**Kick-off: benchtop microcentrifuge, 12 tubes**

Small molecular biology and teaching labs want a personal high speed microcentrifuge at each bench, so that people stop queuing for the shared machine. We plan 4,000 a year.

**Load.** Twelve 1.5 or 2 ml microtubes (body 10.8 mm, rim 13 mm, 40 mm long, up to 3.4 g when full), or four strips of eight 0.2 ml PCR tubes (6.0 mm at the shoulder, 7 mm rim, 9 mm pitch, about 20 mm long).

**Performance.** At least 8,500 × g at the tips of the microtubes. Users load by eye, so 0.1 g out of balance at the tips must not make the machine walk.

**Size.** At most 200 mm wide, 300 mm long and 120 mm high with the lid shut. At most 2 kg, so that one hand can move it.

**Power.** Our existing adapter: 24 V, 45 W, barrel plug 5.5 × 2.1 mm.

**Lid.** The user must see the load stop. The lid opens to at least 80 degrees and shuts with one hand, at 10 N or less. It stays locked while anything turns and when power fails, against a 30 N pull at its front edge. Staff must be able to free samples without power. IEC 61010-2-020 applies.

**Cleaning.** Tubes leak. The contents of all twelve must not reach the motor or the electronics. Every surface gets wiped with mild soap or 70% ethanol, the controls included. Whatever carries the tubes comes out without tools for washing. The room is at 5 to 40 °C.

**Controls.** Speed, time, start, stop and open, with a display that can be read from a standing position.

**Making it.** We are a typical small instrument firm: our own assembly, electronics and test benches, and regular suppliers for castings, machining, sheet metal, plastics, rubber, springs, printing, finishing, circuit boards and catalogue parts.

The designer's answer:

**What 8,500 × g asks for**

Acceleration in g is 1.118e-5 × radius in cm × rpm². With the tips at 60 mm, 8,500 × g needs 11,260 rpm. I set 12,000 rpm, which gives 9,660 × g.

At that speed a full 2 ml tube, 3.4 g centred near 47 mm, pulls outward with 0.0034 × 0.047 × 1257² = 250 N. The permitted 0.1 g of imbalance makes 9.5 N at the microtubes' tips and up to 11 N at the strips', 200 times a second, in a machine that weighs about 17 N. The 30 N pull on the lid's edge, 195 mm from the hinge, becomes 34 N at a catch 173.5 mm from it.

**Both kinds of tube on one rotor**

Two rotors would mean a second mould, and a rotor change whenever the user switches tubes. Instead, twelve holes sit in a cone, and a square plate above it carries four sloping walls of eight holes. The rotor's corners swing at 62 mm, about as far as the microtubes. The end tubes of a strip reach about 68 mm, so they set the bowl's 74.3 mm radius at the rim, and with it the 180 mm width.

The tubes hang at 45 degrees from a mouth circle of 32.5 mm radius. At 30 degrees from the axis the tips would reach only 32.5 + 20 = 52.5 mm, or 8,450 × g at the same speed, and the tubes would stand 35 mm tall instead of 28.

**Motor under the rotor**

A belt drive would lower the stack, but only about 16 mm is free behind the bowl, so a 42 mm motor there stretches the 270 mm housing to 296 or more, right up to the limit, and the rotor then needs bearings of its own. In front of the bowl it takes the room of the lock and the main board. With the motor directly under the rotor the machine is 105 mm high, so the belt solves nothing.

**A moulded rotor for 250 N per tube**

Machined aluminium would be strong enough, but it is twice as dense, which doubles the energy in the rotor, and it needs 44 angled holes in each piece. I choose glass-filled nylon, PA6-GF30. Its own spin stress in the belt is small: 1360 × (0.0438 × 1257)² = 4 MPa.

The tubes govern. Across its axis each tube pushes with 250 × 0.707 = 177 N, about 19 mm beyond the lip it bears on. The hole gives some 7 mm between bearing points, so its far end takes about 500 N. The cone is therefore 8.5 mm thick behind the holes and ends in an unbroken belt of 43.8 mm radius. I estimate 39 MPa with every place full, against about 110 MPa for moist material. That is its short-term strength at room temperature. Weld lines beside the holes, heat and repeated starts lower it, and by how much has to be worked out before release.

Angled holes would normally need slides in 16 directions. Here each hole is complete only for a short lip below its mouth. Beyond that it opens downward, so the mould draws straight.

**Off by hand, true every time**

A plain bore that lets the loaded rotor, about 110 g, sit 0.05 mm off centre adds 0.11 × 0.00005 × 1257² = 8.7 N, nearly as much as the whole imbalance allowance. So a brass bush in the rotor seats on a brass hub with a taper of 25 degrees per side, which leaves no play and is steep enough to let go.

An M6 nut with two wings clamps the bush. At 1 N m it presses with 1 / (0.2 × 0.006) = 830 N, and the taper then holds about 1 N m against the motor's 40 W / 1257 = 0.03 N m. The nut bears on the bush, 0.1 mm above the plastic, so no nylon can creep under the clamp.

**Shaking without walking**

The motor stands on a steel plate on three rubber isolators. Below them a 3 mm steel plate adds 0.35 kg low in the base. A second plate of the same sheet lies under the main board, with a window for the air slots. It adds 0.15 kg at the front, against tipping when the lid is open. I estimate resonances near 1,500 and 3,500 rpm. The controller has to run through these without dwelling.

**Locked when the power is off**

A solenoid that holds the lid only while energised would release it in a power cut. Here a spring holds a steel hook in a loop on the lid, and a solenoid pulls it out. The hook pivots directly under the loop, so pulling on the lid does not turn it. It overlaps the loop's bar by about 3 mm.

The spring presses with 3.2 N. The solenoid gives 15 N at the end of its stroke, but only about 5 N at the start when warm. Two sealed switches in series, one pressed by the lid and one by the hook's tail, show that the lid is shut and hooked. Without power, a rod pushed up through the base lifts the tail.

Two torsion springs raise the released lid, and an O-ring on each hinge pin, squeezed from 2 to 1.7 mm, lets it stand part open. The lid is smoked polycarbonate, so the rotor can be seen.

**Where a spill goes**

All twelve tubes hold 24 ml, about 2.5 mm deep on the bowl's floor. A rubber collar stands 18 mm above that floor round the hub, with a 3 mm gap for sway and cooling air. A rubber seal closes the groove between bowl and deck. Liquid entering the lock's slot meets sealed switches and a drain.

A membrane keypad would need a slit for its tail. Six spring electrodes sense the finger through the closed shell instead, under one printed film on a 45 degree slope.

**Processes at 4,000 a year**

- Shell, base, lid, bowl and rotor are injection moulded: walls near 2.5 mm in the housing, draft on the main walls, slides only for side openings.
- Collar and rim seal are compression moulded.
- Hub, bush, nut and pins are turned. The nut's wings are then milled.
- Plates, lock frame and hook are laser cut, bent where needed and zinc plated, which needs no press tools.
- Film, pane, gasket and labels are die cut.
- Springs are coiled or bent from wire, and the circuit boards are etched.

Motor, isolators, solenoid, microswitches, display, rocker, socket, O-rings, feet and fasteners are bought.

**Order of assembly**

1. The base takes feet, both ballast plates, isolators, rocker and socket, then the motor with its plate and hub, then the main board.
2. The shell, upside down, takes panel board, lock, and the bowl with collar and seal.
3. With the harnesses plugged, the shell goes on and four screws close it from below.
4. Rotor with bush, nut, pane, film and labels follow.
5. The lid goes on last, with its springs, O-rings, pins and clips.

**Check against the brief**

- Acceleration: 9,660 × g at 12,000 rpm. To be tested, since the air drag of twelve tubes may be too much for a 45 W supply.
- Tubes: fit met for microtubes, 10.8 mm in bores of 11.1 mm. The strips have only 0.1 mm of play in bores of 6.1 mm at a pitch of 9 mm, so the moulding tolerance over eight holes must still be checked. Whether full tubes stand top speed: to be tested.
- Size: met, 180 × 270 × 105 mm.
- Mass: met by estimate, 1.75 kg.
- Adapter: met for plug and voltage.
- Imbalance: to be tested.
- Lid opening: met, 92 degrees. View of the rotor through the smoked lid: to be tested.
- Closing force: estimated at 4.5 N, to be tested.
- Lock: 34 N puts about 21 MPa on the root of the hook's nose and 34 × 8 / 6.3 = 43 MPa on the 4 mm shank of its pivot, against yields of about 140 and 200 MPa. The bar of the lid's loop takes 34 × 6.5 / 4 / 5.5 = 10 MPa, against about 60 MPa. Pull, power cut and manual release: met. That the main board keeps the solenoid off while anything turns: to be tested. IEC 61010-2-020, including containment of a burst rotor: to be tested.
- Spills, wiping and 5 to 40 °C: to be tested.
- Rotor out without tools: to be tested, since users must reach 1 N m on the wings.
- Controls and display: provided. Legibility to be tested.

Weak spots:

- Full 2 ml tubes and thin PCR strips overhang their holes and come near their own yield at top speed. The brief wants full microtubes at 8,500 × g, so this stays open: the rotor must support more of their length. Until then the tube maker's rating limits the run.
- The rotor needs overspeed and cycle tests before release.
- A push of about 6.5 N on the edge of the open lid tips the machine. It weighs 17.2 N, I estimate its centre of mass 110 mm in front of the rear feet, and the edge stands 293 mm high: 17.2 × 110 / 293 = 6.5 N. Without the front ballast plate, and with the rear feet 4 mm further forward, about 5 N would do. How much more front ballast it needs, within the brief's mass, is still to be settled.
- With the base held, the open lid's stop is good for about 10 N, which is too little. Before release the hinge must be strengthened within the brief's size and mass: its posts, the ribs under them and the lid's ears have to be sized together against a harder push. The model does not yet include this. Both forces must be tested.
- The solenoid's margin at the start of its stroke is thin: 5 − 3.2 = 1.8 N for all friction. If friction takes more, the hook needs a softer spring or a larger solenoid.
- The lid is a guard and does not seal in aerosols. The buyer must say whether infectious samples will be spun.

design.py (build123d, millimetres) builds the pieces and their assembly, and ends with product, the parts list, where each made piece names the folder of its shop programs. Its other words: bodies: what moves as one, the first standing still; joins: how the copies of a body hold; joints: a tree, each at 0 in the pose drawn; after: joints that move first; holds_by: the pair that keeps a setting, or hand, or load; stops: copies that meet at the end of a range; followers: pushed along until they touch; springs: their two ends; order: each copy with the way it comes from, and how far; show: about six seconds of the product at work; comes_out: pulls right out; along: threaded on before the wire is fixed; yearly: how many are made in a year; spec: the ratings, loads, sizes and flows of such a product; harnesses: wires and cables with their ends, holds and runs, cut to length. Part 1 of 2:

FILE: design.py
"""Benchtop high speed microcentrifuge for 12 microtubes or four PCR strips."""
import functools
from math import acos, atan2, cos, degrees, hypot, radians, sin, sqrt, tan

from build123d import *


# Housing
WIDTH, LENGTH, HEIGHT, WALL = 180, 270, 105, 2.5
BASE_Z, SEAM_Z, DECK_Z = 14, 27, 90
LEAN = 6  # of the shell's walls, from seam to deck
FRONT_R, REAR_R, DECK_REAR_R = 24, 30, 50
SLOPE_Y, STEP_Y = -84, -60  # top of the panel's slope, foot of the step behind it; both lie at 45 degrees
AXIS_Y, OPENING_R = 37, 80.5
FLOOR_Z, CEILING_Z = BASE_Z + WALL, DECK_Z - WALL
LIP, LIP_H = 1.2, 2.5
GATE_X, GATE_W = -44, 12  # of the shell's gate, under its rear rim
BOSS_D, PILOT_D, CLEAR_D = 6.4, 2.3, 3.4  # for 2.9 thread-forming screws
TOWER_Z = 78
TOWERS = [(s * x, y) for x, y in ((70, -50), (43, 115)) for s in (-1, 1)]
FEET, FOOT_D, FOOT_H = [(x, y) for y in (-100, 122) for x in (-65, 65)], 16, 6
PORT_Y, PORT_Z, PORT_W, SWITCH_X, JACK_X = 128, 38.5, 56, -11, 14
BRIDGES, BRIDGE_Z = [(-72, 70), (-72, -20), (10, -51.5)], FLOOR_Z + 3.5  # for cable ties

# Panel: x across, y up the slope from its top edge, z out of it
PANEL = Plane((0, SLOPE_Y, HEIGHT), x_dir=(1, 0, 0), z_dir=(0, -1, 1))
OVERLAY_T, PANE_T = 0.75, 0.5
OVERLAY = [(77, -3, 5), (81, -41, 70), (76.5, -63, 13)]  # corners of the right half: x, y, radius
DISPLAY_W, DISPLAY_H, DISPLAY_Y = 93, 20.5, -27.5
PANE, DISPLAY_T = (DISPLAY_W + 9, DISPLAY_H + 10), 7.5
GASKET_WINDOW, GASKET_T = (DISPLAY_W + 2.5, DISPLAY_H + 3.5), 1.5
KEYS = [(23 * k, -50.5) for k in range(-2, 3)] + [(65.5, -34.5)]
BOARD_T, BOARD_R, STANDOFF = 1.6, 2, 8.5
PANEL_BOARD, PANEL_BOARD_Y = (146, 48), -35
PANEL_SCREWS, PANEL_PILOT_D = [(x, y) for y in (-17, -53) for x in (-59, 59)], 1.7
KEY_SPRING = dict(wire=0.5, outer=10, active_coils=3, free_length=12, fitted_length=STANDOFF)
MAIN_BOARD, MAIN_BOARD_Y = (120, 58), -96
MAIN_SCREWS = [(x, MAIN_BOARD_Y + y) for y in (-24, 24) for x in (-55, 55)]
LABEL_R, LABEL_ARC, LABEL_T = (85, 95), (17, 58), 0.2

# Lid and hinge
LID_OPEN, LID_MOST = 24, 92
HINGE_Y, HINGE_Z, PIN_D = 121.5, 98, 4
EAR_X, EAR_T, EAR_GAP, EAR_R, EAR_Z = 17, 3, 7.5, 4.8, 95
POST_T, POST_R, POST_FRONT = 5.5, 4, 6.6
FRICTION_CORD, FRICTION_GAP = 2, 1.7  # an O-ring between each post and its inner ear lets the lid stand part open
POST_X, EARS_END = EAR_X + EAR_T + FRICTION_GAP + POST_T / 2, EAR_X + 2 * EAR_T + EAR_GAP
RIB_X, RIB_H = (POST_X - 1.8, POST_X + 1.8), 14  # under each post
LID_LAND = 1
LID_FRONT = STEP_Y + 0.5 - (HEIGHT - DECK_Z - LID_LAND)
RING_R, RING_Z, RING_SLOPE = (77.5, 79.5), 88.7, 0.013
STRIKER_Y, STRIKER_W, STRIKER_T, STRIKER_Z, BAR_H, LOOP = -52, 12, 4, 78, 3, (6.5, 8)
COIL_WIRE, COIL_R, COIL_PITCH, COIL_TURNS, COIL_PRELOAD = 1.1, 3.25, 1.2, 12, 84
COIL_FOOT, COIL_LEG, COIL_BEND_R, COIL_SEAT = 7, 10, 2, 1
COIL_REACH = HEIGHT - WALL - HINGE_Z - COIL_WIRE / 2
COIL_END = 90 - LID_OPEN + degrees(atan2(COIL_R, COIL_LEG) + acos(COIL_REACH / hypot(COIL_R, COIL_LEG)))
COIL_L = COIL_PITCH * (COIL_TURNS + COIL_END / 360)
COIL_X = [-(EARS_END + 1) - COIL_L, EARS_END + 1]
GROOVE_D, GROOVE_W = 3.2, 0.7  # for DIN 6799 clips, on the hinge pins and the hook's pivot
PIN_GROOVE, PIN_SHANK, PIN_L, ARBOR_D, PIN_HEAD = 1.3, 15.8, 34, 4.8, (6.35, 1.2)  # the spring sits on the arbor, under the head
PIN_X = EARS_END + 0.15 - PIN_SHANK

# Bowl
BOWL_R, BOWL_Z, RIM_Z, RIM_T, LUG_Z, BOWL_HOLE_R, COLLAR_Z = 74.3, 47, 91, 2.2, 80, 27, 65
COLLAR_SQUEEZE = 0.3  # in the hole and on the floor, so that a spill stays in the bowl
COLLAR_GAP = 3  # round the hub: room to sway, and no more air than cools the motor
GUTTER_Z, SEAL_LIP, SEAL_SQUEEZE = 85, 0.9, 0.5  # the rim seal is the floor of the groove round the bowl
LUGS = [(87 * cos(radians(a)), 87 * sin(radians(a))) for a in range(45, 360, 90)]

# Rotor: walls and tubes at 45 degrees
ROTOR_T, ROTOR_Z, PLATE_Z, ROTOR_BOSS_R, ROTOR_BOSS_Z = 3.5, 74.5, 89, 12.5, 83
TUBES, TUBE_D, TUBE_SEAT, TUBE_LEAD, TUBE_R = 12, 11.1, 13.4, 0.5, 32.5  # for 1.5 and 2 ml microtubes
STRIP_D, STRIP_SEAT, STRIP_LEAD, STRIP_PITCH = 6.1, 7.4, 0.15, 9  # for strips of eight 0.2 ml PCR tubes, which hang by their 7 mm rims
CONE_R, PLATE_R, STRIP_WALL, STRIP_AT = 25, 40.3, 11, 5.6
CORNER, CORNER_WALL = 37.5, 5  # centre and height of the round corners that tie the strip walls together
CONE_T, BELT_R = 8.5, 43.8  # a full 2 ml tube levers on the cone with 520 N, so its back is thickened to an unbroken belt
ROTOR_FLOOR, TUBE_LIP, STRIP_LIP = 4, 3, 2.3
POCKET, POCKET_ROOF = [(2.5, 40.8, 1.6), (1, 27, 0.7)], 3  # corners of its right half: x, y, radius
CROWN, CROWN_R = (6, 2), 39.5  # a slot cores out the belt over each hole
BUSH_D, BUSH_Z, BUSH_H, BUSH_NECK, BUSH_BORE, BUSH_PRESS, BUSH_CLEAR = 18, 73, 6.5, 12, 6.6, 0.1, 0.4
NUT_Z, NUT_D, NUT_TOP_D, NUT_H, NUT_FLANGE = ROTOR_BOSS_Z + 0.1, 18, 15, 10.5, 3.5  # it clamps the bush, not the plastic
NUT_FLATS, NUT_SLOT, NUT_THREAD = 10, 8, 6.5  # two wings, for fingers or a 10 mm spanner

# Drive
SHEET_T, BALLAST_T, BALLAST, WASHER_T = 1.9, 3.04, (124, 120), 0.5
BALLAST_SCREWS = [(x, y) for y in (-40, 40) for x in (-52, 52)]
FRONT_BALLAST, FRONT_BALLAST_Y, FRONT_WINDOW = (160, 50), -102, (78, 20)  # under the main board, against tipping when the lid is open
FRONT_SCREWS = [(x, y) for y in (-118, -84) for x in (-46, 46)]
MOUNT_D, MOUNT_H, MOUNT_THREAD = 10, 10, 4
MOUNTS = [(36 * cos(radians(a)), 36 * sin(radians(a))) for a in (90, 210, 330)]
MOTOR_D, MOTOR_H, SHAFT_D, SHAFT_L = 42, 27, 5, 10
MOTOR_SCREWS = [(15 * cos(radians(a)), 15 * sin(radians(a))) for a in (90, 210, 330)]
MOTOR_PLATE_D, MOTOR_PLATE_Z = 88, FLOOR_Z + BALLAST_T + MOUNT_H
MOTOR_Z = MOTOR_PLATE_Z + SHEET_T
HUB_D, HUB_Z, SEAT_Z, SEAT_H, SEAT_ANGLE = 15, 59.5, 72.5, 6, 25  # the taper alone centres and drives the rotor, and is steep enough to let go
HUB_BORE, SEAT_TAPER = MOTOR_Z + MOTOR_H + SHAFT_L - HUB_Z, tan(radians(SEAT_ANGLE))  # the hub sits on the shaft's end
SEAT_TOP_R = HUB_D / 2 - SEAT_H * SEAT_TAPER
STUD_D, STUD_Z, RELIEF_D, RELIEF_L = 6, NUT_Z + NUT_THREAD + 1, 4.6, 2  # M6, right hand: running anticlockwise tightens the nut
SET_SCREW_Z, SET_SCREW_L, SHAFT_FLAT, REAM_SHORT = 64, 5, 0.5, 0.6

# Lock
HOOK_Y, PIVOT_Z, HOOK_SWING, HOOK_PLAY = STRIKER_Y + 1, 54, 10.5, 0.7
FRAME_Y, FRAME_Z, BEND_R = HOOK_Y - 8, 85, 2  # its rear face, its top face
FRAME_W, FLANGE_Y = 60, FRAME_Y - 17
FRAME_SCREWS = [(x, FRAME_Y - 12) for x in (-22, 22)]
PIVOT_D, PIVOT_BODY_D, JOURNAL_D, PIVOT_HEAD = 4, 6.35, 3.95, (5.2, 0.7)
PIVOT_SHOULDER = HOOK_Y - FRAME_Y - SHEET_T / 2 - 0.1
PIVOT_GROOVE = PIVOT_SHOULDER + SHEET_T + 0.2
TAIL_X, TAIL_Z, TAIL_H, RELEASE_X = -37, PIVOT_Z - 4, 5, -13
TAB_L, WINDOW = HOOK_Y - FRAME_Y + 1.5 * SHEET_T + 0.5, (7, 13)  # the tail is bent into a window of the frame, which stops it
PULL_X, PULL_Z, HOOK_BACK, STROKE = 12, 70, 16, 3
SOLENOID_X, SOLENOID = 29, (30, 16, 15)
SOLENOID_SCREWS = [(SOLENOID_X + x, PULL_Z) for x in (7.5, 22.5)]
PLUNGER_D, PLUNGER_IN = 6, 16
HOOK_SPRING = dict(wire=0.5, outer=7.8, active_coils=5, free_length=23, fitted_length=SOLENOID_X - HOOK_BACK)
ANVIL_D = 4.5  # a hole behind the plunger's pin, for the press's anvil and a drift

# Two switches in series: one is pressed by the striker, the other by the tail once the hook is home
SENSOR, SENSOR_GAP, SENSOR_HOLES = (12.8, 5.8, 6.5), 0.8, [(-3.25, -5), (3.25, -5)]
SENSOR_Y, SENSORS = FRAME_Y + SENSOR[1] / 2, [(-6.5, STRIKER_Z - SENSOR_GAP, 1), (TAIL_X + 5.5, TAIL_Z - SENSOR_GAP, -1)]  # x, z, way of the lever
SENSOR_SCREWS = [(x + dx, z + dz) for x, z, _ in SENSORS for dx, dz in SENSOR_HOLES]
LEVER_X, LEVER_L, LEVER_FREE, LEVER_DOWN = -5.5, 12.8, 18, 1.1
TIES, TIE_D = [(11, 60), (50, 55)], 3
TIE_HOLES = [(x, z + dz) for x, z in TIES for dz in (-3.5, 3.5)]

UP = (Align.CENTER, Align.CENTER, Align.MIN)
DOWN = (Align.CENTER, Align.CENTER, Align.MAX)


def plan(z, inset, rear_r=REAR_R):
    """The housing's outline at height z, drawn in from the seam's by inset."""
    with BuildSketch(Plane.XY.offset(z)) as outline:
        Rectangle(WIDTH - 2 * inset, LENGTH - 2 * inset)
        fillet(outline.vertices().group_by(Axis.Y)[0], FRONT_R - inset)
        fillet(outline.vertices().group_by(Axis.Y)[-1], rear_r - inset)
    return outline.sketch


def hull(inset, z0, z1):
    """The leaning walls that shell and lid share."""
    rise = [(z - SEAM_Z) / (DECK_Z - SEAM_Z) for z in (z0, z1)]
    with BuildPart() as walls:
        loft([plan(z, inset + LEAN * f, REAR_R + (DECK_REAR_R + LEAN - REAR_R) * f) for z, f in zip((z0, z1), rise)], ruled=True)
    return walls.part


def across(points):
    """A side profile (y, z), drawn right through the product."""
    with BuildPart() as prism:
        with BuildSketch(Plane.YZ):
            Polygon(*points, align=None)
        extrude(amount=WIDTH, both=True)
    return prism.part


def rounded(corners):
    """A face from corners (x, y, radius)."""
    with BuildSketch() as face:
        Polygon(*[c[:2] for c in corners], align=None)
        for x, y, r in corners:
            if r:
                fillet(face.vertices().sort_by_distance((x, y, 0))[0], r)
    return face.sketch if face.face().normal_at().Z > 0 else Sketch([-face.face()])


def mirrored(half):
    """All the corners of an outline, from those of its right half."""
    return [(-x, y, r) for x, y, r in half] + half[::-1]


def turned(corners):
    """A solid about z from corners (r, z) or (r, z, radius)."""
    with BuildPart() as solid:
        with BuildSketch(Plane.XZ):
            add(rounded([(*c, 0)[:3] for c in corners]))
        revolve(axis=Axis.Z)
    return solid.part


def boss(length, depth=9.5):
    """A screw boss: its seat at z = 0, its root at z = -length."""
    return turned([(0, -length), (BOSS_D / 2 + length * 0.015, -length), (BOSS_D / 2, 0), (PILOT_D / 2 + 0.3, 0),
                   (PILOT_D / 2, -0.5), (PILOT_D / 2 - depth * 0.009, -depth), (0, -depth)])


def shell_body(inset, z0):
    top, deck, skew = HEIGHT - inset, DECK_Z - inset, inset * tan(radians(22.5))
    side = across([(-LENGTH / 2, 0), (LENGTH, 0), (LENGTH, deck), (STEP_Y - skew, deck), (STEP_Y - skew - top + deck, top),
                   (SLOPE_Y + skew, top), (-LENGTH / 2, top - LENGTH / 2 - SLOPE_Y - skew)])
    return hull(inset, z0, HEIGHT + 2) & side


def overlay_outline():
    return rounded(mirrored(OVERLAY))


@functools.cache
def make_shell(drilled=True):
    with BuildPart() as shell:
        add(shell_body(0, SEAM_Z))
        slope = shell.faces().filter_by(PANEL).sort_by(SortBy.AREA)[-1]
        fillet(slope.edges(), 2.5)
        add(shell_body(WALL, SEAM_Z - 2), mode=Mode.SUBTRACT)
        add(hull(LIP, SEAM_Z - 1, SEAM_Z + LIP_H + 0.3), mode=Mode.SUBTRACT)
        with Locations((0, AXIS_Y, DECK_Z)):
            Cylinder(OPENING_R, 4 * WALL, mode=Mode.SUBTRACT)
        with Locations((0, STRIKER_Y - 0.3, DECK_Z)):
            Box(STRIKER_T + 1.4, STRIKER_W + 1.6, 4 * WALL, mode=Mode.SUBTRACT)
        add(port_notch(), mode=Mode.SUBTRACT)

        # Seats of overlay and pane; the window's walls stand along the mould's pull
        with BuildSketch(PANEL.offset(-OVERLAY_T)):
            add(overlay_outline())
            offset(amount=0.3)
        extrude(amount=3, dir=(0, -0.05, 1), mode=Mode.SUBTRACT)
        with BuildSketch(PANEL.offset(-OVERLAY_T - PANE_T)), Locations((0, DISPLAY_Y)):
            Rectangle(PANE[0] + 0.6, PANE[1] + 1.4)
        extrude(amount=3, dir=(0, -0.05, 1), mode=Mode.SUBTRACT)
        with BuildSketch(PANEL.offset(-OVERLAY_T - PANE_T)), Locations((0, DISPLAY_Y + 0.5)):
            Rectangle(DISPLAY_W + 2, DISPLAY_H + 3)
        extrude(amount=3, dir=(0, 0.05, -1), mode=Mode.SUBTRACT)

        # Hinge posts, and the seats of the lid springs
        with Locations([(x, HINGE_Y, HINGE_Z) for x in (-POST_X, POST_X)]):
            add(hinge_post())
        add(hinge_ribs())
        with Locations([(x, HINGE_Y - COIL_FOOT, DECK_Z) for x in COIL_X]):
            Cylinder(COIL_WIRE, COIL_SEAT, align=DOWN, mode=Mode.SUBTRACT)

        # Bosses for base, bowl, lock and panel board
        for places, z in ((TOWERS, TOWER_Z), ([(x, y + AXIS_Y) for x, y in LUGS], LUG_Z)):
            with Locations([Location((x, y, z), (180, 0, 0)) for x, y in places]):
                add(boss(CEILING_Z - z + 0.5, 8))
        add(lock_bosses())
        with Locations([PANEL.location * Pos(x, y, -WALL - STANDOFF) for x, y in PANEL_SCREWS]):
            add(panel_lug())
            if drilled:
                Cylinder(PANEL_PILOT_D / 2, STANDOFF, align=UP, mode=Mode.SUBTRACT)
    return shell.part


def panel_lug():
    """A boss square to the panel, webbed on its upper side so that it draws along z."""
    with BuildPart() as lug:
        for z, run, d in ((0, 0.2, 4.4), (STANDOFF + 0.5, STANDOFF + 1, 4.65)):
            with BuildSketch(Plane.XY.offset(z)), Locations((0, run / 2)):
                SlotCenterToCenter(run, d, rotation=90)
        loft(ruled=True)
    return lug.part


def hinge_post():
    foot, draft = DECK_Z - HINGE_Z - 0.5, 0.6
    with BuildPart() as post:
        with BuildSketch(Plane.YZ):
            Circle(POST_R)
            Polygon((-POST_FRONT, foot), (POST_R + 0.4, foot), (POST_R - 0.01, 0.2), (-3.4, 2), (0.4 - POST_FRONT, -3), align=None)
            Circle(PIN_D / 2 + 0.05, mode=Mode.SUBTRACT)
        extrude(amount=POST_T, both=True)
        with BuildSketch(Plane.XZ):
            Trapezoid(POST_T - 2 * foot * tan(radians(draft)), -2 * foot, 90 - draft)
        extrude(amount=2 * POST_FRONT, both=True, mode=Mode.INTERSECT)
    return post.part


def hinge_ribs():
    """They lead a push on the open lid from the posts into the rear wall"""
    with BuildPart() as ribs:
        for x in (*RIB_X, *(-x for x in RIB_X)):
            for z, t, y in ((CEILING_Z + 0.5, 1.7, HINGE_Y - 6), (CEILING_Z - RIB_H, 1.3, HINGE_Y + 4)):
                with BuildSketch(Plane.XY.offset(z)), Locations((x, y)):
                    Rectangle(t, LENGTH / 2 - y, align=(Align.CENTER, Align.MIN))
            loft(ruled=True)
        add(shell_body(WALL - 0.5, SEAM_Z), mode=Mode.INTERSECT)
    return ribs.part


def port_notch():
    with BuildPart() as notch:
        with BuildSketch(Plane.XZ.offset(-PORT_Y + 2)), Locations((0, PORT_Z - 3)):
            Trapezoid(PORT_W, 24, 84)
        extrude(amount=-10)
    return notch.part


def lock_bosses():
    with BuildPart() as bosses:
        for x, y in FRAME_SCREWS:
            with BuildSketch(Plane.XY.offset(FRAME_Z)), Locations((x, y + 6)):
                Rectangle(1.4, 8)
            extrude(amount=15, taper=-0.6)
            with Locations(Location((x, y, FRAME_Z), (180, 0, 0))):
                add(boss(15, 11))
        add(shell_body(WALL - 0.5, SEAM_Z), mode=Mode.INTERSECT)
    return bosses.part


def base_body(inset, z0, z1):
    with BuildPart() as body:
        loft([plan(z, inset + (SEAM_Z - z) * 0.05) for z in (z0, z1)], ruled=True)
    return body.part


def leg_well():
    r = FOOT_D / 2 + 1.5 - WALL
    return turned([(0, FOOT_H + WALL), (r, FOOT_H + WALL), (r + 0.5, FLOOR_Z + 1), (0, FLOOR_Z + 1)])


def tower_bore():
    seat = TOWER_Z - WALL
    return turned([(0, BASE_Z), (4.7, BASE_Z), (3.5, seat), (CLEAR_D / 2, seat), (CLEAR_D / 2, TOWER_Z), (0, TOWER_Z)])


def release_bore():
    return turned([(0, BASE_Z), (2.4, BASE_Z), (1.7, TAIL_Z - 3), (0, TAIL_Z - 3)])


def gate_relief():
    with BuildPart() as relief, Locations((GATE_X, LENGTH / 2, SEAM_Z)):
        Box(GATE_W + 2, 2 * LIP + 0.4, 0.8, align=DOWN)
    return relief.part


def tie_tunnel():
    """The steel that forms a bridge's tunnel comes up through the floor."""
    with BuildPart() as tunnel:
        with BuildSketch(Plane.XY.offset(BASE_Z)):
            Rectangle(5, 5)
        extrude(amount=BRIDGE_Z - 1.5 - BASE_Z, taper=4)
    return tunnel.part


def port_drain():
    """What runs into the port recess leaves through the floor, outside the case."""
    with BuildPart() as drain:
        with BuildSketch(Plane.XY.offset(BASE_Z)), Locations((0, PORT_Y + 1.8)):
            Rectangle(PORT_W - 0.4, 4.2)
        extrude(amount=SEAM_Z + LIP_H - BASE_Z, taper=1)
    return drain.part


def port_recess():
    with BuildPart() as recess, Locations((0, PORT_Y, SEAM_Z + LIP_H)):
        Box(PORT_W - 0.4, 40, 2 * (PORT_Z - SEAM_Z - LIP_H), align=(Align.CENTER, Align.MIN, Align.MIN))
    return recess.part


def port_holes():
    with BuildPart() as holes:
        with BuildSketch(Plane.XZ.offset(-PORT_Y)):
            with Locations((SWITCH_X, PORT_Z)):
                Rectangle(19.2, 12.9)
            with Locations((JACK_X, PORT_Z)):
                Circle(4.1)
        extrude(amount=3)
    return holes.part


@functools.cache
def make_base():
    with BuildPart() as base:
        add(base_body(0, BASE_Z, SEAM_Z))
        fillet(base.edges().group_by(Axis.Z)[0], 1)
        add(hull(LIP + 0.2, SEAM_Z, SEAM_Z + LIP_H))
        add(base_body(WALL + 0.3, FLOOR_Z, SEAM_Z + LIP_H + 1), mode=Mode.SUBTRACT)
        add(gate_relief(), mode=Mode.SUBTRACT)

        # Hollow legs and screw towers
        leg = FOOT_D / 2 + 1.5
        with Locations(FEET):
            add(turned([(0, FOOT_H), (leg, FOOT_H), (leg + 0.5, BASE_Z + 1), (0, BASE_Z + 1)]))
            add(leg_well(), mode=Mode.SUBTRACT)
        with Locations(TOWERS):
            add(turned([(0, BASE_Z + 1), (6.6, BASE_Z + 1), (5.4, TOWER_Z), (0, TOWER_Z)]))
            add(tower_bore(), mode=Mode.SUBTRACT)

        # Guide for a rod that frees the lid without power
        with Locations((RELEASE_X, HOOK_Y)):
            add(turned([(0, BASE_Z + 1), (4.2, BASE_Z + 1), (3.4, TAIL_Z - 3), (0, TAIL_Z - 3)]))
            add(release_bore(), mode=Mode.SUBTRACT)
        with Locations([(x, y, FLOOR_Z + STANDOFF) for x, y in MAIN_SCREWS]):
            add(boss(STANDOFF + 0.5, STANDOFF))

        # Bridges for cable ties
        with BuildSketch(Plane.XY.offset(FLOOR_Z)), Locations(BRIDGES):
            Rectangle(3.4, 8)
        extrude(amount=BRIDGE_Z - FLOOR_Z, taper=2)
        with Locations(BRIDGES):
            add(tie_tunnel(), mode=Mode.SUBTRACT)

        # Air slots, a drain under the striker's slot, and holes for the ballast's screws and the isolators' studs
        with BuildSketch(Plane.XY.offset(BASE_Z)):
            with Locations((0, -35), (0, MAIN_BOARD_Y)), GridLocations(7, 0, 11, 1):
                SlotOverall(16, 2.5, rotation=90)
            with Locations([*((x, y + AXIS_Y) for x, y in BALLAST_SCREWS), *FRONT_SCREWS]):
                Circle(CLEAR_D / 2 + 0.2)
            with Locations([(0, STRIKER_Y), *((x, y + AXIS_Y) for x, y in MOUNTS)]):
                Circle(2.5)
        extrude(amount=WALL, mode=Mode.SUBTRACT)

        # Recess for switch and socket; its cheeks and lintel lie against the shell
        with BuildPart():
            with BuildSketch(Plane.XY.offset(BASE_Z + 1)), Locations((0, PORT_Y - WALL)):
                Rectangle(PORT_W + 2 * WALL, 10, align=(Align.CENTER, Align.MIN))
            extrude(amount=PORT_Z + 10 - BASE_Z, taper=0.7)
            add(hull(WALL + 0.2, BASE_Z, DECK_Z), mode=Mode.INTERSECT)
        add([port_drain(), port_recess(), port_holes()], mode=Mode.SUBTRACT)
    return base.part


def lid_side():
    """What lies above the lid's lower edge. The skirt stops short of the hinges"""
    return across([(STEP_Y + 0.5, DECK_Z), (HINGE_Y - 13, DECK_Z), (HINGE_Y - 4, HEIGHT - WALL), (LENGTH, HEIGHT - WALL), (LENGTH, HEIGHT + 30),
                   (LID_FRONT, HEIGHT + 30), (LID_FRONT, HEIGHT - LID_LAND)])


def lid_body():
    with BuildPart() as body:
        add(hull(0, DECK_Z - 1, HEIGHT))
        fillet(body.edges().group_by(Axis.Z)[-1], 2)
        add(lid_side(), mode=Mode.INTERSECT)
    return body.part


@functools.cache
def make_lid():
    under = HEIGHT - WALL
    with BuildPart() as lid:
        add(lid_body())
        add(hull(WALL, DECK_Z - 2, under), mode=Mode.SUBTRACT)

        # Guard ring: all round it dips into the groove between bowl and deck, less deep toward the hinge
        with BuildPart():
            with Locations((0, AXIS_Y)):
                add(turned([(RING_R[0] + 0.4, DECK_Z - 4), (RING_R[1] - 0.2, DECK_Z - 4), (RING_R[1] + 0.1, under + 1), (RING_R[0] - 0.1, under + 1)]))
            split(bisect_by=Plane((0, AXIS_Y, RING_Z), z_dir=(0, -RING_SLOPE, 1)))

        # Hinge ears; between each pair the top lands on the post as the stop
        for side in (-1, 1):
            for x in (EAR_X, EARS_END - EAR_T):
                ring = AXIS_Y + sqrt(RING_R[1] ** 2 - (x + EAR_T) ** 2) - 0.4
                with BuildSketch(Plane.YZ.offset(side * x)):
                    Polygon((ring, EAR_Z), (HINGE_Y, EAR_Z), (HINGE_Y + EAR_R - 0.01, HINGE_Z - 0.2), (HINGE_Y + EAR_R + 0.4, under + 0.5),
                            (ring, under + 0.5), align=None)
                    with Locations((HINGE_Y, HINGE_Z)):
                        Circle(EAR_R)
                        Circle(PIN_D / 2 + 0.1, mode=Mode.SUBTRACT)
                extrude(amount=EAR_T, dir=(side, 0, 0))

        # Striker loop
        with BuildPart():
            with BuildSketch(Plane.XY.offset(under + 0.5)), Locations((0, STRIKER_Y)):
                Rectangle(STRIKER_T + 0.4, STRIKER_W)
            extrude(amount=STRIKER_Z - under - 0.5, taper=0.8)
            fillet(edges().group_by(Axis.Z)[0], 1)
            with Locations((0, STRIKER_Y, STRIKER_Z + BAR_H)):
                Box(2 * STRIKER_T, *LOOP, align=UP, mode=Mode.SUBTRACT)
    return lid.part


@functools.cache
def make_bowl():
    under, flange, rim = BOWL_Z - WALL, LUG_Z - WALL, BOWL_R + RIM_T
    with BuildPart() as bowl:
        add(turned([(BOWL_HOLE_R, under), (BOWL_R + 0.4, under, 17.5), (BOWL_R + 1.9, flange), (OPENING_R + 0.9, flange),
                    (OPENING_R + 0.8, LUG_Z), (rim + 0.2, LUG_Z), (rim, RIM_Z, 0.8), (BOWL_R, RIM_Z, 0.8),
                    (BOWL_R - 2, BOWL_Z, 15), (BOWL_HOLE_R, BOWL_Z)]))
        with BuildSketch(Plane.XY.offset(flange)):
            for x, y in LUGS:
                with Locations(Location((x, y), degrees(atan2(y, x)))):
                    Circle(5)
                    Rectangle(7.5, 10, align=(Align.MAX, Align.CENTER))
                    Circle(CLEAR_D / 2 + 0.1, mode=Mode.SUBTRACT)
        extrude(amount=WALL)
    return bowl.part


def make_rim_seal():
    """Stretched round the bowl, with a lip that the deck presses down"""
    bore, lip, top = BOWL_R + RIM_T - 0.3, OPENING_R - 0.1, CEILING_Z + SEAL_SQUEEZE
    return turned([(bore, LUG_Z), (lip - 0.2, LUG_Z), (lip - 0.2, GUTTER_Z - 0.4), (lip + SEAL_LIP, top - 0.8), (lip + SEAL_LIP, top), (lip, top),
                   (lip - 1.1, GUTTER_Z, 1), (bore, GUTTER_Z)])


def make_collar():
    r, under, top, neck = BOWL_HOLE_R, BOWL_Z - WALL, COLLAR_Z, HUB_D / 2 + COLLAR_GAP
    root = r + COLLAR_SQUEEZE
    return turned([(r - 2, under - 2), (r, under - 2), (root + 1, under - 0.6), (root + 1, under), (root, under), (root, BOWL_Z), (r + 3, BOWL_Z),
                   (r + 4, BOWL_Z - COLLAR_SQUEEZE), (r + 4, BOWL_Z + 1.5), (r - 0.8, BOWL_Z + 9, 6), (r - 1.4, top, 3), (neck, top), (neck, top - 2),
                   (r - 3.4, top - 2, 1), (r - 2.8, BOWL_Z + 8), (r - 2, BOWL_Z)])


def tube_places():
    """The mouth of each tube hole: z points out of it, y up the cone."""
    return [Rot(Z=360 / TUBES * (k + 0.5)) * Location((0, TUBE_R, ROTOR_Z + TUBE_R - CONE_R), (45, 0, 0)) for k in range(TUBES)]


def strip_walls():
    """The inner face of each strip wall: x along its foot, y up it."""
    return [Rot(Z=90 * k) * Location((0, PLATE_R, PLATE_Z), (45, 0, 0)) for k in range(4)]


def strip_places():
    return [wall * Pos((k - 3.5) * STRIP_PITCH, STRIP_AT) for wall in strip_walls() for k in range(8)]


def tube_hole(d, seat, lead):
    """With a lead-in, and a flat seat for the tube's rim."""
    return Rot(Z=90) * turned([(0, -CONE_T - 1), (d / 2, -CONE_T - 1), (d / 2, -lead), (d / 2 + 0.9 * lead, 0), (seat / 2, 0), (seat / 2 + 1.2, 1), (0, 1)])


def hole_sets():
    return (tube_places(), TUBE_D, TUBE_SEAT, TUBE_LEAD, TUBE_LIP), (strip_places(), STRIP_D, STRIP_SEAT, STRIP_LEAD, STRIP_LIP)


def cone_back(depth, z):
    """The radius at height z of what lies depth behind the cone's face."""
    return CONE_R + z - ROTOR_Z + depth * sqrt(2)


def tube_relief(d, lip):
    """A tube bears on the lip below its mouth and on the far end of the wall above it. Beyond the lip its hole is open downward, and so draws"""
    deep, draft = 1.3 * d, 0.8
    spread = deep * tan(radians(draft))
    with BuildPart() as relief:
        with BuildSketch(Plane.XY.offset(-deep)), Locations((0, (lip - d / 2) / sqrt(2) - spread)):
            Rectangle(d + 0.2 + 2 * spread, 2 * d, align=(Align.CENTER, Align.MIN))
            chamfer(vertices(), d / 4)
        extrude(amount=deep, taper=draft)
        split(bisect_by=Plane.XZ.rotated((45, 0, 0)))
    return Rot(X=-45) * relief.part


def web_pocket():
    """It cores out the web between two holes"""
    under = ROTOR_Z - ROTOR_FLOOR
    with BuildPart() as pocket:
        with BuildSketch(Plane.XY.offset(under)):
            add(rounded(mirrored(POCKET)))
        extrude(amount=PLATE_Z - ROTOR_T - under, taper=0.8)
        split(bisect_by=Plane((0, cone_back(POCKET_ROOF, under), under), z_dir=(0, 1, -1)))
    return pocket.part


@functools.cache
def make_rotor(drilled=True):
    under, top, socket = ROTOR_Z - ROTOR_FLOOR, cone_back(0, PLATE_Z), (BUSH_D - BUSH_PRESS) / 2
    with BuildPart() as rotor:
        with BuildSketch(Plane.XY.offset(PLATE_Z)):
            RectangleRounded(2 * PLATE_R + 4, 2 * PLATE_R + 4, PLATE_R + 2 - CORNER)
        extrude(amount=-ROTOR_T)
        for wall in strip_walls():
            with BuildSketch(Plane(wall)):
                add(rounded(mirrored([(CORNER, -1, 0), (CORNER, CORNER_WALL + 1, 0), (CORNER - 2.5, STRIP_WALL, 3)])))
            extrude(amount=-ROTOR_T)
            end = Plane(wall * Pos(-CORNER, 0) * Rot(Y=90))
            with BuildSketch(end), Locations((0, -1)):
                Rectangle(ROTOR_T, CORNER_WALL + 1, align=Align.MIN)
            revolve(axis=Axis((wall * Rot(X=-45) * Pos(-CORNER, CORNER - PLATE_R)).position, (0, 0, 1)), revolution_arc=90)

        # Cone with its belt, and the boss
        add(turned([(0, BUSH_Z + BUSH_H), (socket, BUSH_Z + BUSH_H), (socket, BUSH_Z), (socket + 0.5, under), (cone_back(CONE_T, under), under, 4),
                    (BELT_R - 0.2, under + BELT_R - 0.2 - cone_back(CONE_T, under), 1.5), (BELT_R, PLATE_Z - 1), (0, PLATE_Z - 1)]))
        add(turned([(0, ROTOR_BOSS_Z), (ROTOR_BOSS_R - 0.2, ROTOR_BOSS_Z, 1.5), (ROTOR_BOSS_R + 0.2, ROTOR_Z, 1.5), (CONE_R, ROTOR_Z, 2),
                    (top, PLATE_Z), (0, PLATE_Z)]), mode=Mode.SUBTRACT)
        for places, d, seat, lead, lip in hole_sets():
            with Locations(places):
                add(tube_hole(d, seat, lead) + tube_relief(d, lip), mode=Mode.SUBTRACT)
        with PolarLocations(0, TUBES):
            add(web_pocket(), mode=Mode.SUBTRACT)
        with BuildSketch(Plane.XY.offset(ROTOR_Z)), PolarLocations(CROWN_R, TUBES, 180 / TUBES):
            SlotOverall(*CROWN, rotation=90)
        extrude(amount=PLATE_Z - ROTOR_T - ROTOR_Z, taper=0.8, mode=Mode.SUBTRACT)
        if drilled:
            with Locations((0, 0, ROTOR_BOSS_Z)):
                Cylinder((BUSH_NECK + BUSH_CLEAR) / 2, 3 * ROTOR_T, mode=Mode.SUBTRACT)
    return rotor.part


def make_rotor_bush():
    """Knurled outside. It takes the nut's clamp straight to the hub's taper, so that no plastic can creep under it"""
    r, neck, bore, shoulder = BUSH_D / 2, BUSH_NECK / 2, BUSH_BORE / 2, BUSH_Z + BUSH_H
    return turned([(HUB_D / 2 - (BUSH_Z - SEAT_Z) * SEAT_TAPER, BUSH_Z), (r, BUSH_Z), (r, shoulder - 0.5), (r - 0.5, shoulder), (neck, shoulder),
                   (neck, NUT_Z - 0.3), (neck - 0.3, NUT_Z), (bore, NUT_Z), (bore, SEAT_Z + (HUB_D / 2 - bore) / SEAT_TAPER)])


def make_rotor_nut():
    r, bore = NUT_D / 2, STUD_D / 2  # M6 right through
    with BuildPart() as nut:
        add(turned([(bore + 0.3, 0), (r - 0.5, 0), (r, 0.5), (r, NUT_FLANGE), (NUT_TOP_D / 2, NUT_H), (bore, NUT_H), (bore, 0.3)]))
        with Locations([(0, side * (NUT_FLATS / 2 + r / 2), NUT_FLANGE) for side in (-1, 1)]):
            Box(NUT_D, r, NUT_H, align=UP, mode=Mode.SUBTRACT)
        with Locations((0, 0, NUT_THREAD)):
            Box(NUT_SLOT, NUT_D, NUT_H, align=UP, mode=Mode.SUBTRACT)
    return nut.part


def make_hub():
    r, bore, shoulder, floor = HUB_D / 2, SHAFT_D / 2, SEAT_Z + SEAT_H, HUB_Z + HUB_BORE
    with BuildPart() as hub:
        add(turned([(bore + 0.3, HUB_Z), (r - 0.5, HUB_Z), (r, HUB_Z + 0.5), (r, SEAT_Z), (SEAT_TOP_R, shoulder), (RELIEF_D / 2, shoulder),
                    (RELIEF_D / 2, shoulder + RELIEF_L), (STUD_D / 2, shoulder + RELIEF_L), (STUD_D / 2, STUD_Z - 0.7), (STUD_D / 2 - 0.7, STUD_Z),
                    (0, STUD_Z), (0, floor), (bore - 0.1, floor), (bore - 0.1, floor - REAM_SHORT), (bore, floor - REAM_SHORT), (bore, HUB_Z + 0.3)]))
        with Locations(Location((0, 0, SET_SCREW_Z), (0, 90, 0))):
            Cylinder(1.5, HUB_D, align=UP, mode=Mode.SUBTRACT)
    return hub.part


def make_ballast():
    with BuildPart() as ballast:
        with BuildSketch():
            RectangleRounded(*BALLAST, 10)
            with Locations(BALLAST_SCREWS + MOUNTS):
                Circle(1.5, mode=Mode.SUBTRACT)  # M3
        extrude(amount=BALLAST_T)
    return ballast.part


def make_front_ballast():
    """It leaves the air slots open and lets the main board's front bosses through"""
    with BuildPart() as ballast:
        with BuildSketch():
            RectangleRounded(*FRONT_BALLAST, 10)
            with Locations((0, MAIN_BOARD_Y - FRONT_BALLAST_Y)):
                RectangleRounded(*FRONT_WINDOW, 3, mode=Mode.SUBTRACT)
            with Locations([(x, y - FRONT_BALLAST_Y) for x, y in MAIN_SCREWS[:2]]):
                Circle(BOSS_D / 2 + 1, mode=Mode.SUBTRACT)
            with Locations([(x, y - FRONT_BALLAST_Y) for x, y in FRONT_SCREWS]):
                Circle(1.5, mode=Mode.SUBTRACT)  # M3
        extrude(amount=BALLAST_T)
    return ballast.part


def make_motor_plate():
    with BuildPart() as plate:
        with BuildSketch():
            Circle(MOTOR_PLATE_D / 2)
            Circle(6, mode=Mode.SUBTRACT)
            with Locations(MOTOR_SCREWS + MOUNTS):
                Circle(CLEAR_D / 2, mode=Mode.SUBTRACT)
        extrude(amount=SHEET_T)
    return plate.part


def frame_web(top):
    """The lock frame's web (x, z) with its cut holes, and with the flange's edge at top."""
    half, left, right, low, foot = FRAME_W / 2, TAIL_X - 6, SOLENOID_X + SOLENOID[0], PIVOT_Z - 7, TAIL_Z - 9.5
    with BuildSketch() as web:
        add(rounded([(left, foot, 3), (-20, foot, 3), (-13, low, 3), (right, low, 3), (right, PULL_Z + 8, 3), (half, PULL_Z + 8, 1.5),
                     (half, top, 0), (-half, top, 0), (-half, PULL_Z - 3, 1.5), (left, PULL_Z - 3, 3)]))
        with Locations((TAIL_X + 1.5, TAIL_Z)):
            RectangleRounded(*WINDOW, 1, align=(Align.CENTER, Align.MIN), mode=Mode.SUBTRACT)
        for places, d in ((SOLENOID_SCREWS, CLEAR_D), (TIE_HOLES, TIE_D), ([(PULL_X, PULL_Z)], ANVIL_D)):
            with Locations(places):
                Circle(d / 2, mode=Mode.SUBTRACT)
    return web.sketch


def elbow(leg):
    """The section of a bend at the end of a sheet that lies along +x from the origin: its leg rises to y = leg."""
    outer = BEND_R + SHEET_T
    return rounded([(1, 0, 0), (1, SHEET_T, 0), (-BEND_R, SHEET_T, BEND_R), (-BEND_R, leg, 0), (-outer, leg, 0), (-outer, 0, outer)])


def make_lock_frame():
    top = FRAME_Z - BEND_R - SHEET_T
    with BuildPart() as frame:
        with BuildSketch(Plane.XZ.offset(-FRAME_Y)):
            add(frame_web(top))
            for places, d in ((SENSOR_SCREWS, 2), ([(0, PIVOT_Z)], PIVOT_D + 0.1)):
                with Locations(places):
                    Circle(d / 2, mode=Mode.SUBTRACT)
        extrude(amount=SHEET_T)
        with BuildSketch(Plane((0, FRAME_Y, top), x_dir=(0, 0, -1), z_dir=(-1, 0, 0))):
            add(elbow(FRAME_Y - FLANGE_Y))
        extrude(amount=FRAME_W / 2, both=True)
        with Locations([(x, y, FRAME_Z) for x, y in FRAME_SCREWS]):
            Hole(CLEAR_D / 2 + 0.1, SHEET_T)
    return frame.part


def hook_outline(end):
    """It pivots right under the striker, so that a pull on the lid can't turn it. Its tail runs to x = end."""
    nose, tail, tip = STRIKER_Z + BAR_H + HOOK_PLAY - PIVOT_Z, TAIL_Z - PIVOT_Z, -1.4
    with BuildSketch() as outline:
        add(rounded([(end, tail, 0), (-7, tail, 3), (-3, -6, 5), (6, -6, 6), (HOOK_BACK, 8, 8), (HOOK_BACK, 24, 8), (9, nose + 5, 3),
                     (tip + 4.5, nose + 5, 1), (tip, nose, 0.2), (5, nose, 1), (5, 11, 3), (-3, 5, 5), (-26, tail + TAIL_H, 5), (end, tail + TAIL_H, 0)]))
        with Locations((PULL_X + 1, PULL_Z - PIVOT_Z + 1.2)):  # the plunger's pin only pulls, so the striker moves the hook alone
            RectangleRounded(5.5, 6.2, 1, align=(Align.MAX, Align.CENTER), mode=Mode.SUBTRACT)
    return outline.sketch


def make_hook():
    end = TAIL_X + BEND_R + SHEET_T
    with BuildPart() as hook:
        with BuildSketch():
            add(hook_outline(end))
            Circle(PIVOT_D / 2, mode=Mode.SUBTRACT)
        extrude(amount=SHEET_T)
        with BuildSketch(Plane.XZ.offset(PIVOT_Z - TAIL_Z)), Locations((end, 0)):
            add(elbow(TAB_L))
        extrude(amount=-TAIL_H)
    return hook.part


def make_pivot(staked=True):
    r, journal, end = PIVOT_D / 2, JOURNAL_D / 2, PIVOT_GROOVE + GROOVE_W + 1.3
    head, high = PIVOT_HEAD[0] / 2, PIVOT_HEAD[1]
    tail = -SHEET_T - high * (head / r) ** 2
    foot = [(0, -SHEET_T - high), (head, -SHEET_T - high), (head, -SHEET_T), (r, -SHEET_T)] if staked else [(0, tail), (r, tail)]
    return turned([*foot, (r, 0), (PIVOT_BODY_D / 2, 0), (PIVOT_BODY_D / 2, PIVOT_SHOULDER), (journal, PIVOT_SHOULDER), (journal, PIVOT_GROOVE),
                   (GROOVE_D / 2, PIVOT_GROOVE), (GROOVE_D / 2, PIVOT_GROOVE + GROOVE_W), (journal, PIVOT_GROOVE + GROOVE_W),
                   (journal, end - 0.3), (journal - 0.3, end), (0, end)])


def make_hinge_pin():
    r, arbor, head, neck = PIN_D / 2, ARBOR_D / 2, PIN_HEAD[0] / 2, PIN_L - PIN_HEAD[1]
    return turned([(0, 0), (r - 0.6, 0), (r, 0.6), (r, PIN_GROOVE), (GROOVE_D / 2, PIN_GROOVE), (GROOVE_D / 2, PIN_GROOVE + GROOVE_W),
                   (r, PIN_GROOVE + GROOVE_W), (r, PIN_SHANK), (arbor, PIN_SHANK), (arbor, neck), (head, neck), (head, PIN_L), (0, PIN_L)])


def spring_tips():
    """Of the lid spring, about the hinge: the foot on the deck, the root and the tip of the leg under the lid."""
    way = Vector(0, cos(radians(COIL_END)), sin(radians(COIL_END)))
    root = Vector(COIL_L, COIL_R * way.Z, -COIL_R * way.Y)
    return Vector(0, -COIL_FOOT, DECK_Z - COIL_SEAT - HINGE_Z), root, root + way * COIL_LEG


def make_lid_spring():
    foot, root, tip = spring_tips()
    with BuildPart() as spring:
        with BuildSketch(Plane.YZ.offset(-COIL_WIRE / 2 - 0.02)):
            Circle(COIL_R + COIL_WIRE / 2 + 0.02)
            Circle(COIL_R - COIL_WIRE / 2 - 0.02, mode=Mode.SUBTRACT)
        extrude(amount=COIL_L + COIL_WIRE + 0.04)
        with BuildLine() as leg:
            FilletPolyline(foot, (0, -COIL_FOOT, -COIL_R), (0, 0, -COIL_R), radius=COIL_BEND_R)
        with BuildSketch(Plane(foot)):
            Circle(COIL_WIRE / 2)
        sweep(path=leg.wire())
        with BuildSketch(Plane(root, z_dir=tip - root)):
            Circle(COIL_WIRE / 2)
        extrude(amount=COIL_LEG)
    return spring.part


def coil(wire, outer, fitted_length, **_):
    return turned([(outer / 2 - wire, 0), (outer / 2, 0), (outer / 2, fitted_length), (outer / 2 - wire, fitted_length)])


def make_hook_spring():
    return coil(**HOOK_SPRING)


def make_key_spring():
    return coil(**KEY_SPRING)


def make_overlay():
    """A smooth film, printed on its back with the keys."""
    with BuildPart() as overlay:
        with BuildSketch():
            add(overlay_outline())
            with Locations((0, DISPLAY_Y)):
                Rectangle(DISPLAY_W, DISPLAY_H, mode=Mode.SUBTRACT)
        extrude(amount=OVERLAY_T)
    return overlay.part


def make_display_gasket():
    """It holds the display on its board and keeps dust off the glass"""
    with BuildPart() as gasket:
        with BuildSketch():
            Rectangle(*PANE)
            Rectangle(*GASKET_WINDOW, mode=Mode.SUBTRACT)
        extrude(amount=GASKET_T)
    return gasket.part


def make_pane():
    with BuildPart() as pane:
        Box(*PANE, PANE_T, align=UP)
    return pane.part


def make_label():
    with BuildPart() as label:
        with BuildSketch(Plane.XZ):
            Polygon((LABEL_R[0], 0), (LABEL_R[1], 0), (LABEL_R[1], LABEL_T), (LABEL_R[0], LABEL_T), align=None)
        revolve(axis=Axis.Z, revolution_arc=LABEL_ARC[1] - LABEL_ARC[0])
    return label.part


def board(size, screws, y0, hole):
    with BuildPart() as bare:
        with BuildSketch():
            RectangleRounded(*size, BOARD_R)
            with Locations([(x, y - y0) for x, y in screws]):
                Circle(hole / 2, mode=Mode.SUBTRACT)
        extrude(amount=BOARD_T)
    return bare.part


def make_main_board():
    return board(MAIN_BOARD, MAIN_SCREWS, MAIN_BOARD_Y, 3.2)


def make_panel_board():
    return board(PANEL_BOARD, PANEL_SCREWS, PANEL_BOARD_Y, 2.7)


# Bought parts

def make_motor():
    with BuildPart() as motor:
        Cylinder(MOTOR_D / 2, MOTOR_H, align=UP)
        chamfer(motor.edges().group_by(Axis.Z)[-1], 1.5)
        Cylinder(SHAFT_D / 2, MOTOR_H, align=UP, mode=Mode.SUBTRACT)
        with Locations(MOTOR_SCREWS):
            Cylinder(1.5, 5, align=UP, mode=Mode.SUBTRACT)
    return motor.part


def make_motor_shaft():
    with BuildPart() as shaft:
        Cylinder(SHAFT_D / 2, MOTOR_H + SHAFT_L, align=UP)
        chamfer(shaft.edges().group_by(Axis.Z)[-1], 0.8)
        with Locations((SHAFT_D - SHAFT_FLAT, 0, SET_SCREW_Z - MOTOR_Z)):  # the flat is closed at both ends, so the hub can't lift off
            Box(SHAFT_D, SHAFT_D, 4, mode=Mode.SUBTRACT)
    return shaft.part


def make_isolator():
    return turned([(0, -6), (1.5, -6), (1.5, 0), (MOUNT_D / 2, 0), (MOUNT_D / 2, MOUNT_H), (1.5, MOUNT_H),
                   (1.5, MOUNT_H - MOUNT_THREAD), (0, MOUNT_H - MOUNT_THREAD)])


def make_solenoid():
    with BuildPart() as solenoid:
        Box(*SOLENOID, align=(Align.MIN, Align.CENTER, Align.CENTER))
        Cylinder(PLUNGER_D / 2 + 0.05, PLUNGER_IN + STROKE, rotation=(0, 90, 0), align=UP, mode=Mode.SUBTRACT)
        with Locations([Location((x - SOLENOID_X, -SOLENOID[1] / 2, 0), (-90, 0, 0)) for x, _ in SOLENOID_SCREWS]):
            Cylinder(1.5, 4, align=UP, mode=Mode.SUBTRACT)
    return solenoid.part


def make_plunger():
    with BuildPart() as plunger:
        with BuildSketch(Plane.YZ.offset(-3)):
            Circle(PLUNGER_D / 2)
        extrude(amount=3 + SOLENOID_X + PLUNGER_IN - PULL_X)
        Box(17, SHEET_T + 0.6, PLUNGER_D, mode=Mode.SUBTRACT)
        Cylinder(0.99, PLUNGER_D, rotation=(90, 0, 0), mode=Mode.SUBTRACT)
    return plunger.part


def make_lock_switch():
    with BuildPart() as switch:
        Box(*SENSOR, align=DOWN)
        with Locations(Location((LEVER_X, 0, 0), (90, 0, 0))):
            Cylinder(0.65, 4.1, mode=Mode.SUBTRACT)
        with Locations([Location((x, 0, z), (90, 0, 0)) for x, z in SENSOR_HOLES]):
            Cylinder(1.1, SENSOR[1], mode=Mode.SUBTRACT)
    return switch.part


def make_switch_lever():
    with BuildPart() as lever:
        Cylinder(0.6, 4, rotation=(90, 0, 0))
        with Locations((0, 0, 0.25)):
            Box(LEVER_L, 4, 0.3, align=(Align.MIN, Align.CENTER, Align.MIN))
    return lever.part


def make_display():
    with BuildPart() as display:
        Box(DISPLAY_W + 6, DISPLAY_H + 6.5, DISPLAY_T, align=UP)
    return display.part


def make_power_switch():
    with BuildPart() as switch:
        Box(21, 15, 2, align=UP)
        Box(19, 12.7, 11, align=DOWN)
        with Locations((-3.5, 0, -11), (3.5, 0, -11)):
            Box(0.8, 4.8, 6.1, align=DOWN)
        with BuildSketch(Plane.XZ):
            Polygon((-8.3, 2), (8.3, 2), (8.3, 5.1), (0, 3.2), (-8.3, 3), align=None)
            Polygon((-10, -2.35), (-9.4, -8), (9.4, -8), (10, -2.35), align=None)  # barbs
        extrude(amount=5, both=True)
    return switch.part


def make_socket():
    return turned([(0, -13), (3.25, -13), (3.25, -8), (4, -8), (4, 0), (5, 0), (5, 2), (2.85, 2), (2.85, -7), (1, -7), (1, 1), (0, 1)])


def make_socket_nut():
    with BuildPart() as nut:
        with BuildSketch():
            RegularPolygon(6.5, 6, major_radius=False)
            Circle(4, mode=Mode.SUBTRACT)
        extrude(amount=4)
    return nut.part


def washer(bore, outside):
    return turned([(bore / 2, 0), (outside / 2, 0), (outside / 2, WASHER_T), (bore / 2, WASHER_T)])


def make_friction_ring():
    with BuildPart() as ring:
        Torus((PIN_D + FRICTION_CORD) / 2, FRICTION_CORD / 2)
    return ring.part


def make_foot():
    return turned([(0, -FOOT_H), (FOOT_D / 2 - 1.3, -FOOT_H), (FOOT_D / 2, 0), (0, 0)])


def pan_screw(d, length, head, high, point):
    with BuildPart() as screw:
        add(turned([(0, -length), (d / 2 - point[0], -length), (d / 2, point[1] - length), (d / 2, 0), (head / 2, 0),
                    (head / 2, high, high * 0.55), (0, high)]))
        with Locations((0, 0, high)), PolarLocations(0, 2, angular_range=180):
            Box(head * 0.5, d * 0.2, high * 0.6, align=DOWN, mode=Mode.SUBTRACT)
    return screw.part


def dowel(d, length):
    r, c = d / 2, d / 10
    return turned([(0, 0), (r - c, 0), (r, c), (r, length - c), (r - c, length), (0, length)])


def make_set_screw():
    with BuildPart() as screw:
        add(turned([(0, -SET_SCREW_L), (1.15, -SET_SCREW_L), (1.5, 0.35 - SET_SCREW_L), (1.5, 0), (0, 0)]))
        with BuildSketch():
            RegularPolygon(0.75, 6, major_radius=False)
        extrude(amount=-2, mode=Mode.SUBTRACT)
    return screw.part


def e_clip(groove, outside, thick):
    """Its mouth faces -y."""
    with BuildPart() as clip:
        with BuildSketch():
            Circle(outside / 2)
            Circle(groove / 2, mode=Mode.SUBTRACT)
            Rectangle(groove * 0.85, outside, align=(Align.CENTER, Align.MAX), mode=Mode.SUBTRACT)
        extrude(amount=thick)
    return clip.part

if __name__ == "__main__":
    axis, hinge = Pos(0, AXIS_Y, 0), Pos(0, HINGE_Y, HINGE_Z)
    panel, behind = PANEL.location, -WALL - STANDOFF
    up, rearward, forward = Rot(X=180), Rot(X=-90), Rot(X=90)
    tapping, m3 = pan_screw(2.9, 9.5, 5.5, 2.4, (1.15, 2.3)), pan_screw(3, 6, 5.6, 2.4, (0.35, 0.35))
    m3_short, m2 = pan_screw(3, 5, 5.6, 2.4, (0.35, 0.35)), pan_screw(2, 8, 4, 1.6, (0.25, 0.25))
    small_tapping, clip = pan_screw(2.2, 9.5, 4.2, 1.8, (0.9, 1.8)), e_clip(GROOVE_D, 7, 0.6)
    sensors = [Pos(x, SENSOR_Y, z) * Rot(Z=90 - 90 * way) for x, z, way in SENSORS]
    assembly = Compound(children=[
        Pos() * make_base(),  # Base-1
        Pos() * make_shell(),  # Shell-1
        hinge * Rot(X=-LID_OPEN) * hinge.inverse() * make_lid(),  # Lid-1
        *[hinge * Rot(Y=90 * s) * Pos(Z=PIN_X) * make_hinge_pin() for s in (-1, 1)],  # Hinge pin
        *[hinge * Rot(X=-20) * Rot(Y=90 * s) * Pos(Z=PIN_X + PIN_GROOVE + 0.05) * clip for s in (-1, 1)],  # Hinge clip
        *[hinge * Rot(Y=90 * s) * Pos(Z=EAR_X + EAR_T + FRICTION_GAP / 2) * make_friction_ring() for s in (-1, 1)],  # Friction ring
        *[hinge * Pos(X=x) * make_lid_spring() for x in COIL_X],  # Lid spring
        axis * make_bowl(),  # Bowl-1
        axis * make_rim_seal(),  # Rim seal-1
        axis * make_collar(),  # Collar-1
        axis * make_rotor(),  # Rotor-1
        axis * make_rotor_bush(),  # Rotor bush-1
        axis * Pos(Z=NUT_Z) * make_rotor_nut(),  # Rotor nut-1
        axis * make_hub(),  # Hub-1
        axis * Pos(SHAFT_D / 2 - SHAFT_FLAT + SET_SCREW_L, 0, SET_SCREW_Z) * Rot(Y=90) * make_set_screw(),  # Set screw with thread lock-1
        axis * Pos(Z=MOTOR_Z) * make_motor(),  # Motor-1
        axis * Pos(Z=MOTOR_Z) * make_motor_shaft(),  # Motor shaft-1
        axis * Pos(Z=MOTOR_PLATE_Z) * make_motor_plate(),  # Motor plate-1
        *[axis * Pos(x, y, MOTOR_PLATE_Z) * up * m3_short for x, y in MOTOR_SCREWS],  # Motor screw with thread lock
        *[axis * Pos(x, y, FLOOR_Z + BALLAST_T) * make_isolator() for x, y in MOUNTS],  # Isolator
        *[axis * Pos(x, y, MOTOR_Z) * m3_short for x, y in MOUNTS],  # Isolator screw with thread lock
        axis * Pos(Z=FLOOR_Z) * make_ballast(),  # Ballast plate-1
        *[axis * Pos(x, y, BASE_Z - WASHER_T) * washer(3.2, 7) for x, y in BALLAST_SCREWS],  # Ballast washer
        *[axis * Pos(x, y, BASE_Z - WASHER_T) * up * m3 for x, y in BALLAST_SCREWS],  # Ballast screw
        Pos(0, FRONT_BALLAST_Y, FLOOR_Z) * make_front_ballast(),  # Front ballast plate-1
        *[Pos(x, y, BASE_Z - WASHER_T) * washer(3.2, 7) for x, y in FRONT_SCREWS],  # Front ballast washer
        *[Pos(x, y, BASE_Z - WASHER_T) * up * m3 for x, y in FRONT_SCREWS],  # Front ballast screw
        *[Pos(x, y, FOOT_H) * make_foot() for x, y in FEET],  # Foot
        *[Pos(x, y, TOWER_Z - WALL) * up * tapping for x, y in TOWERS],  # Case screw
        *[axis * Pos(x, y, LUG_Z - WALL) * up * tapping for x, y in LUGS],  # Bowl screw
        Pos() * make_lock_frame(),  # Lock frame-1
        *[Pos(x, y, FRAME_Z - SHEET_T) * up * tapping for x, y in FRAME_SCREWS],  # Lock screw
        Pos(0, FRAME_Y, PIVOT_Z) * rearward * make_pivot(),  # Hook pivot-1
        Pos(0, HOOK_Y + SHEET_T / 2, PIVOT_Z) * forward * make_hook(),  # Hook-1
        Pos(0, FRAME_Y + PIVOT_GROOVE + 0.05, PIVOT_Z) * rearward * clip,  # Hook clip-1
        Pos(SOLENOID_X, HOOK_Y, PULL_Z) * make_solenoid(),  # Solenoid-1
        Pos(PULL_X, HOOK_Y, PULL_Z) * make_plunger(),  # Plunger-1
        Pos(PULL_X, HOOK_Y + 3, PULL_Z) * forward * dowel(2, 6),  # Plunger pin-1
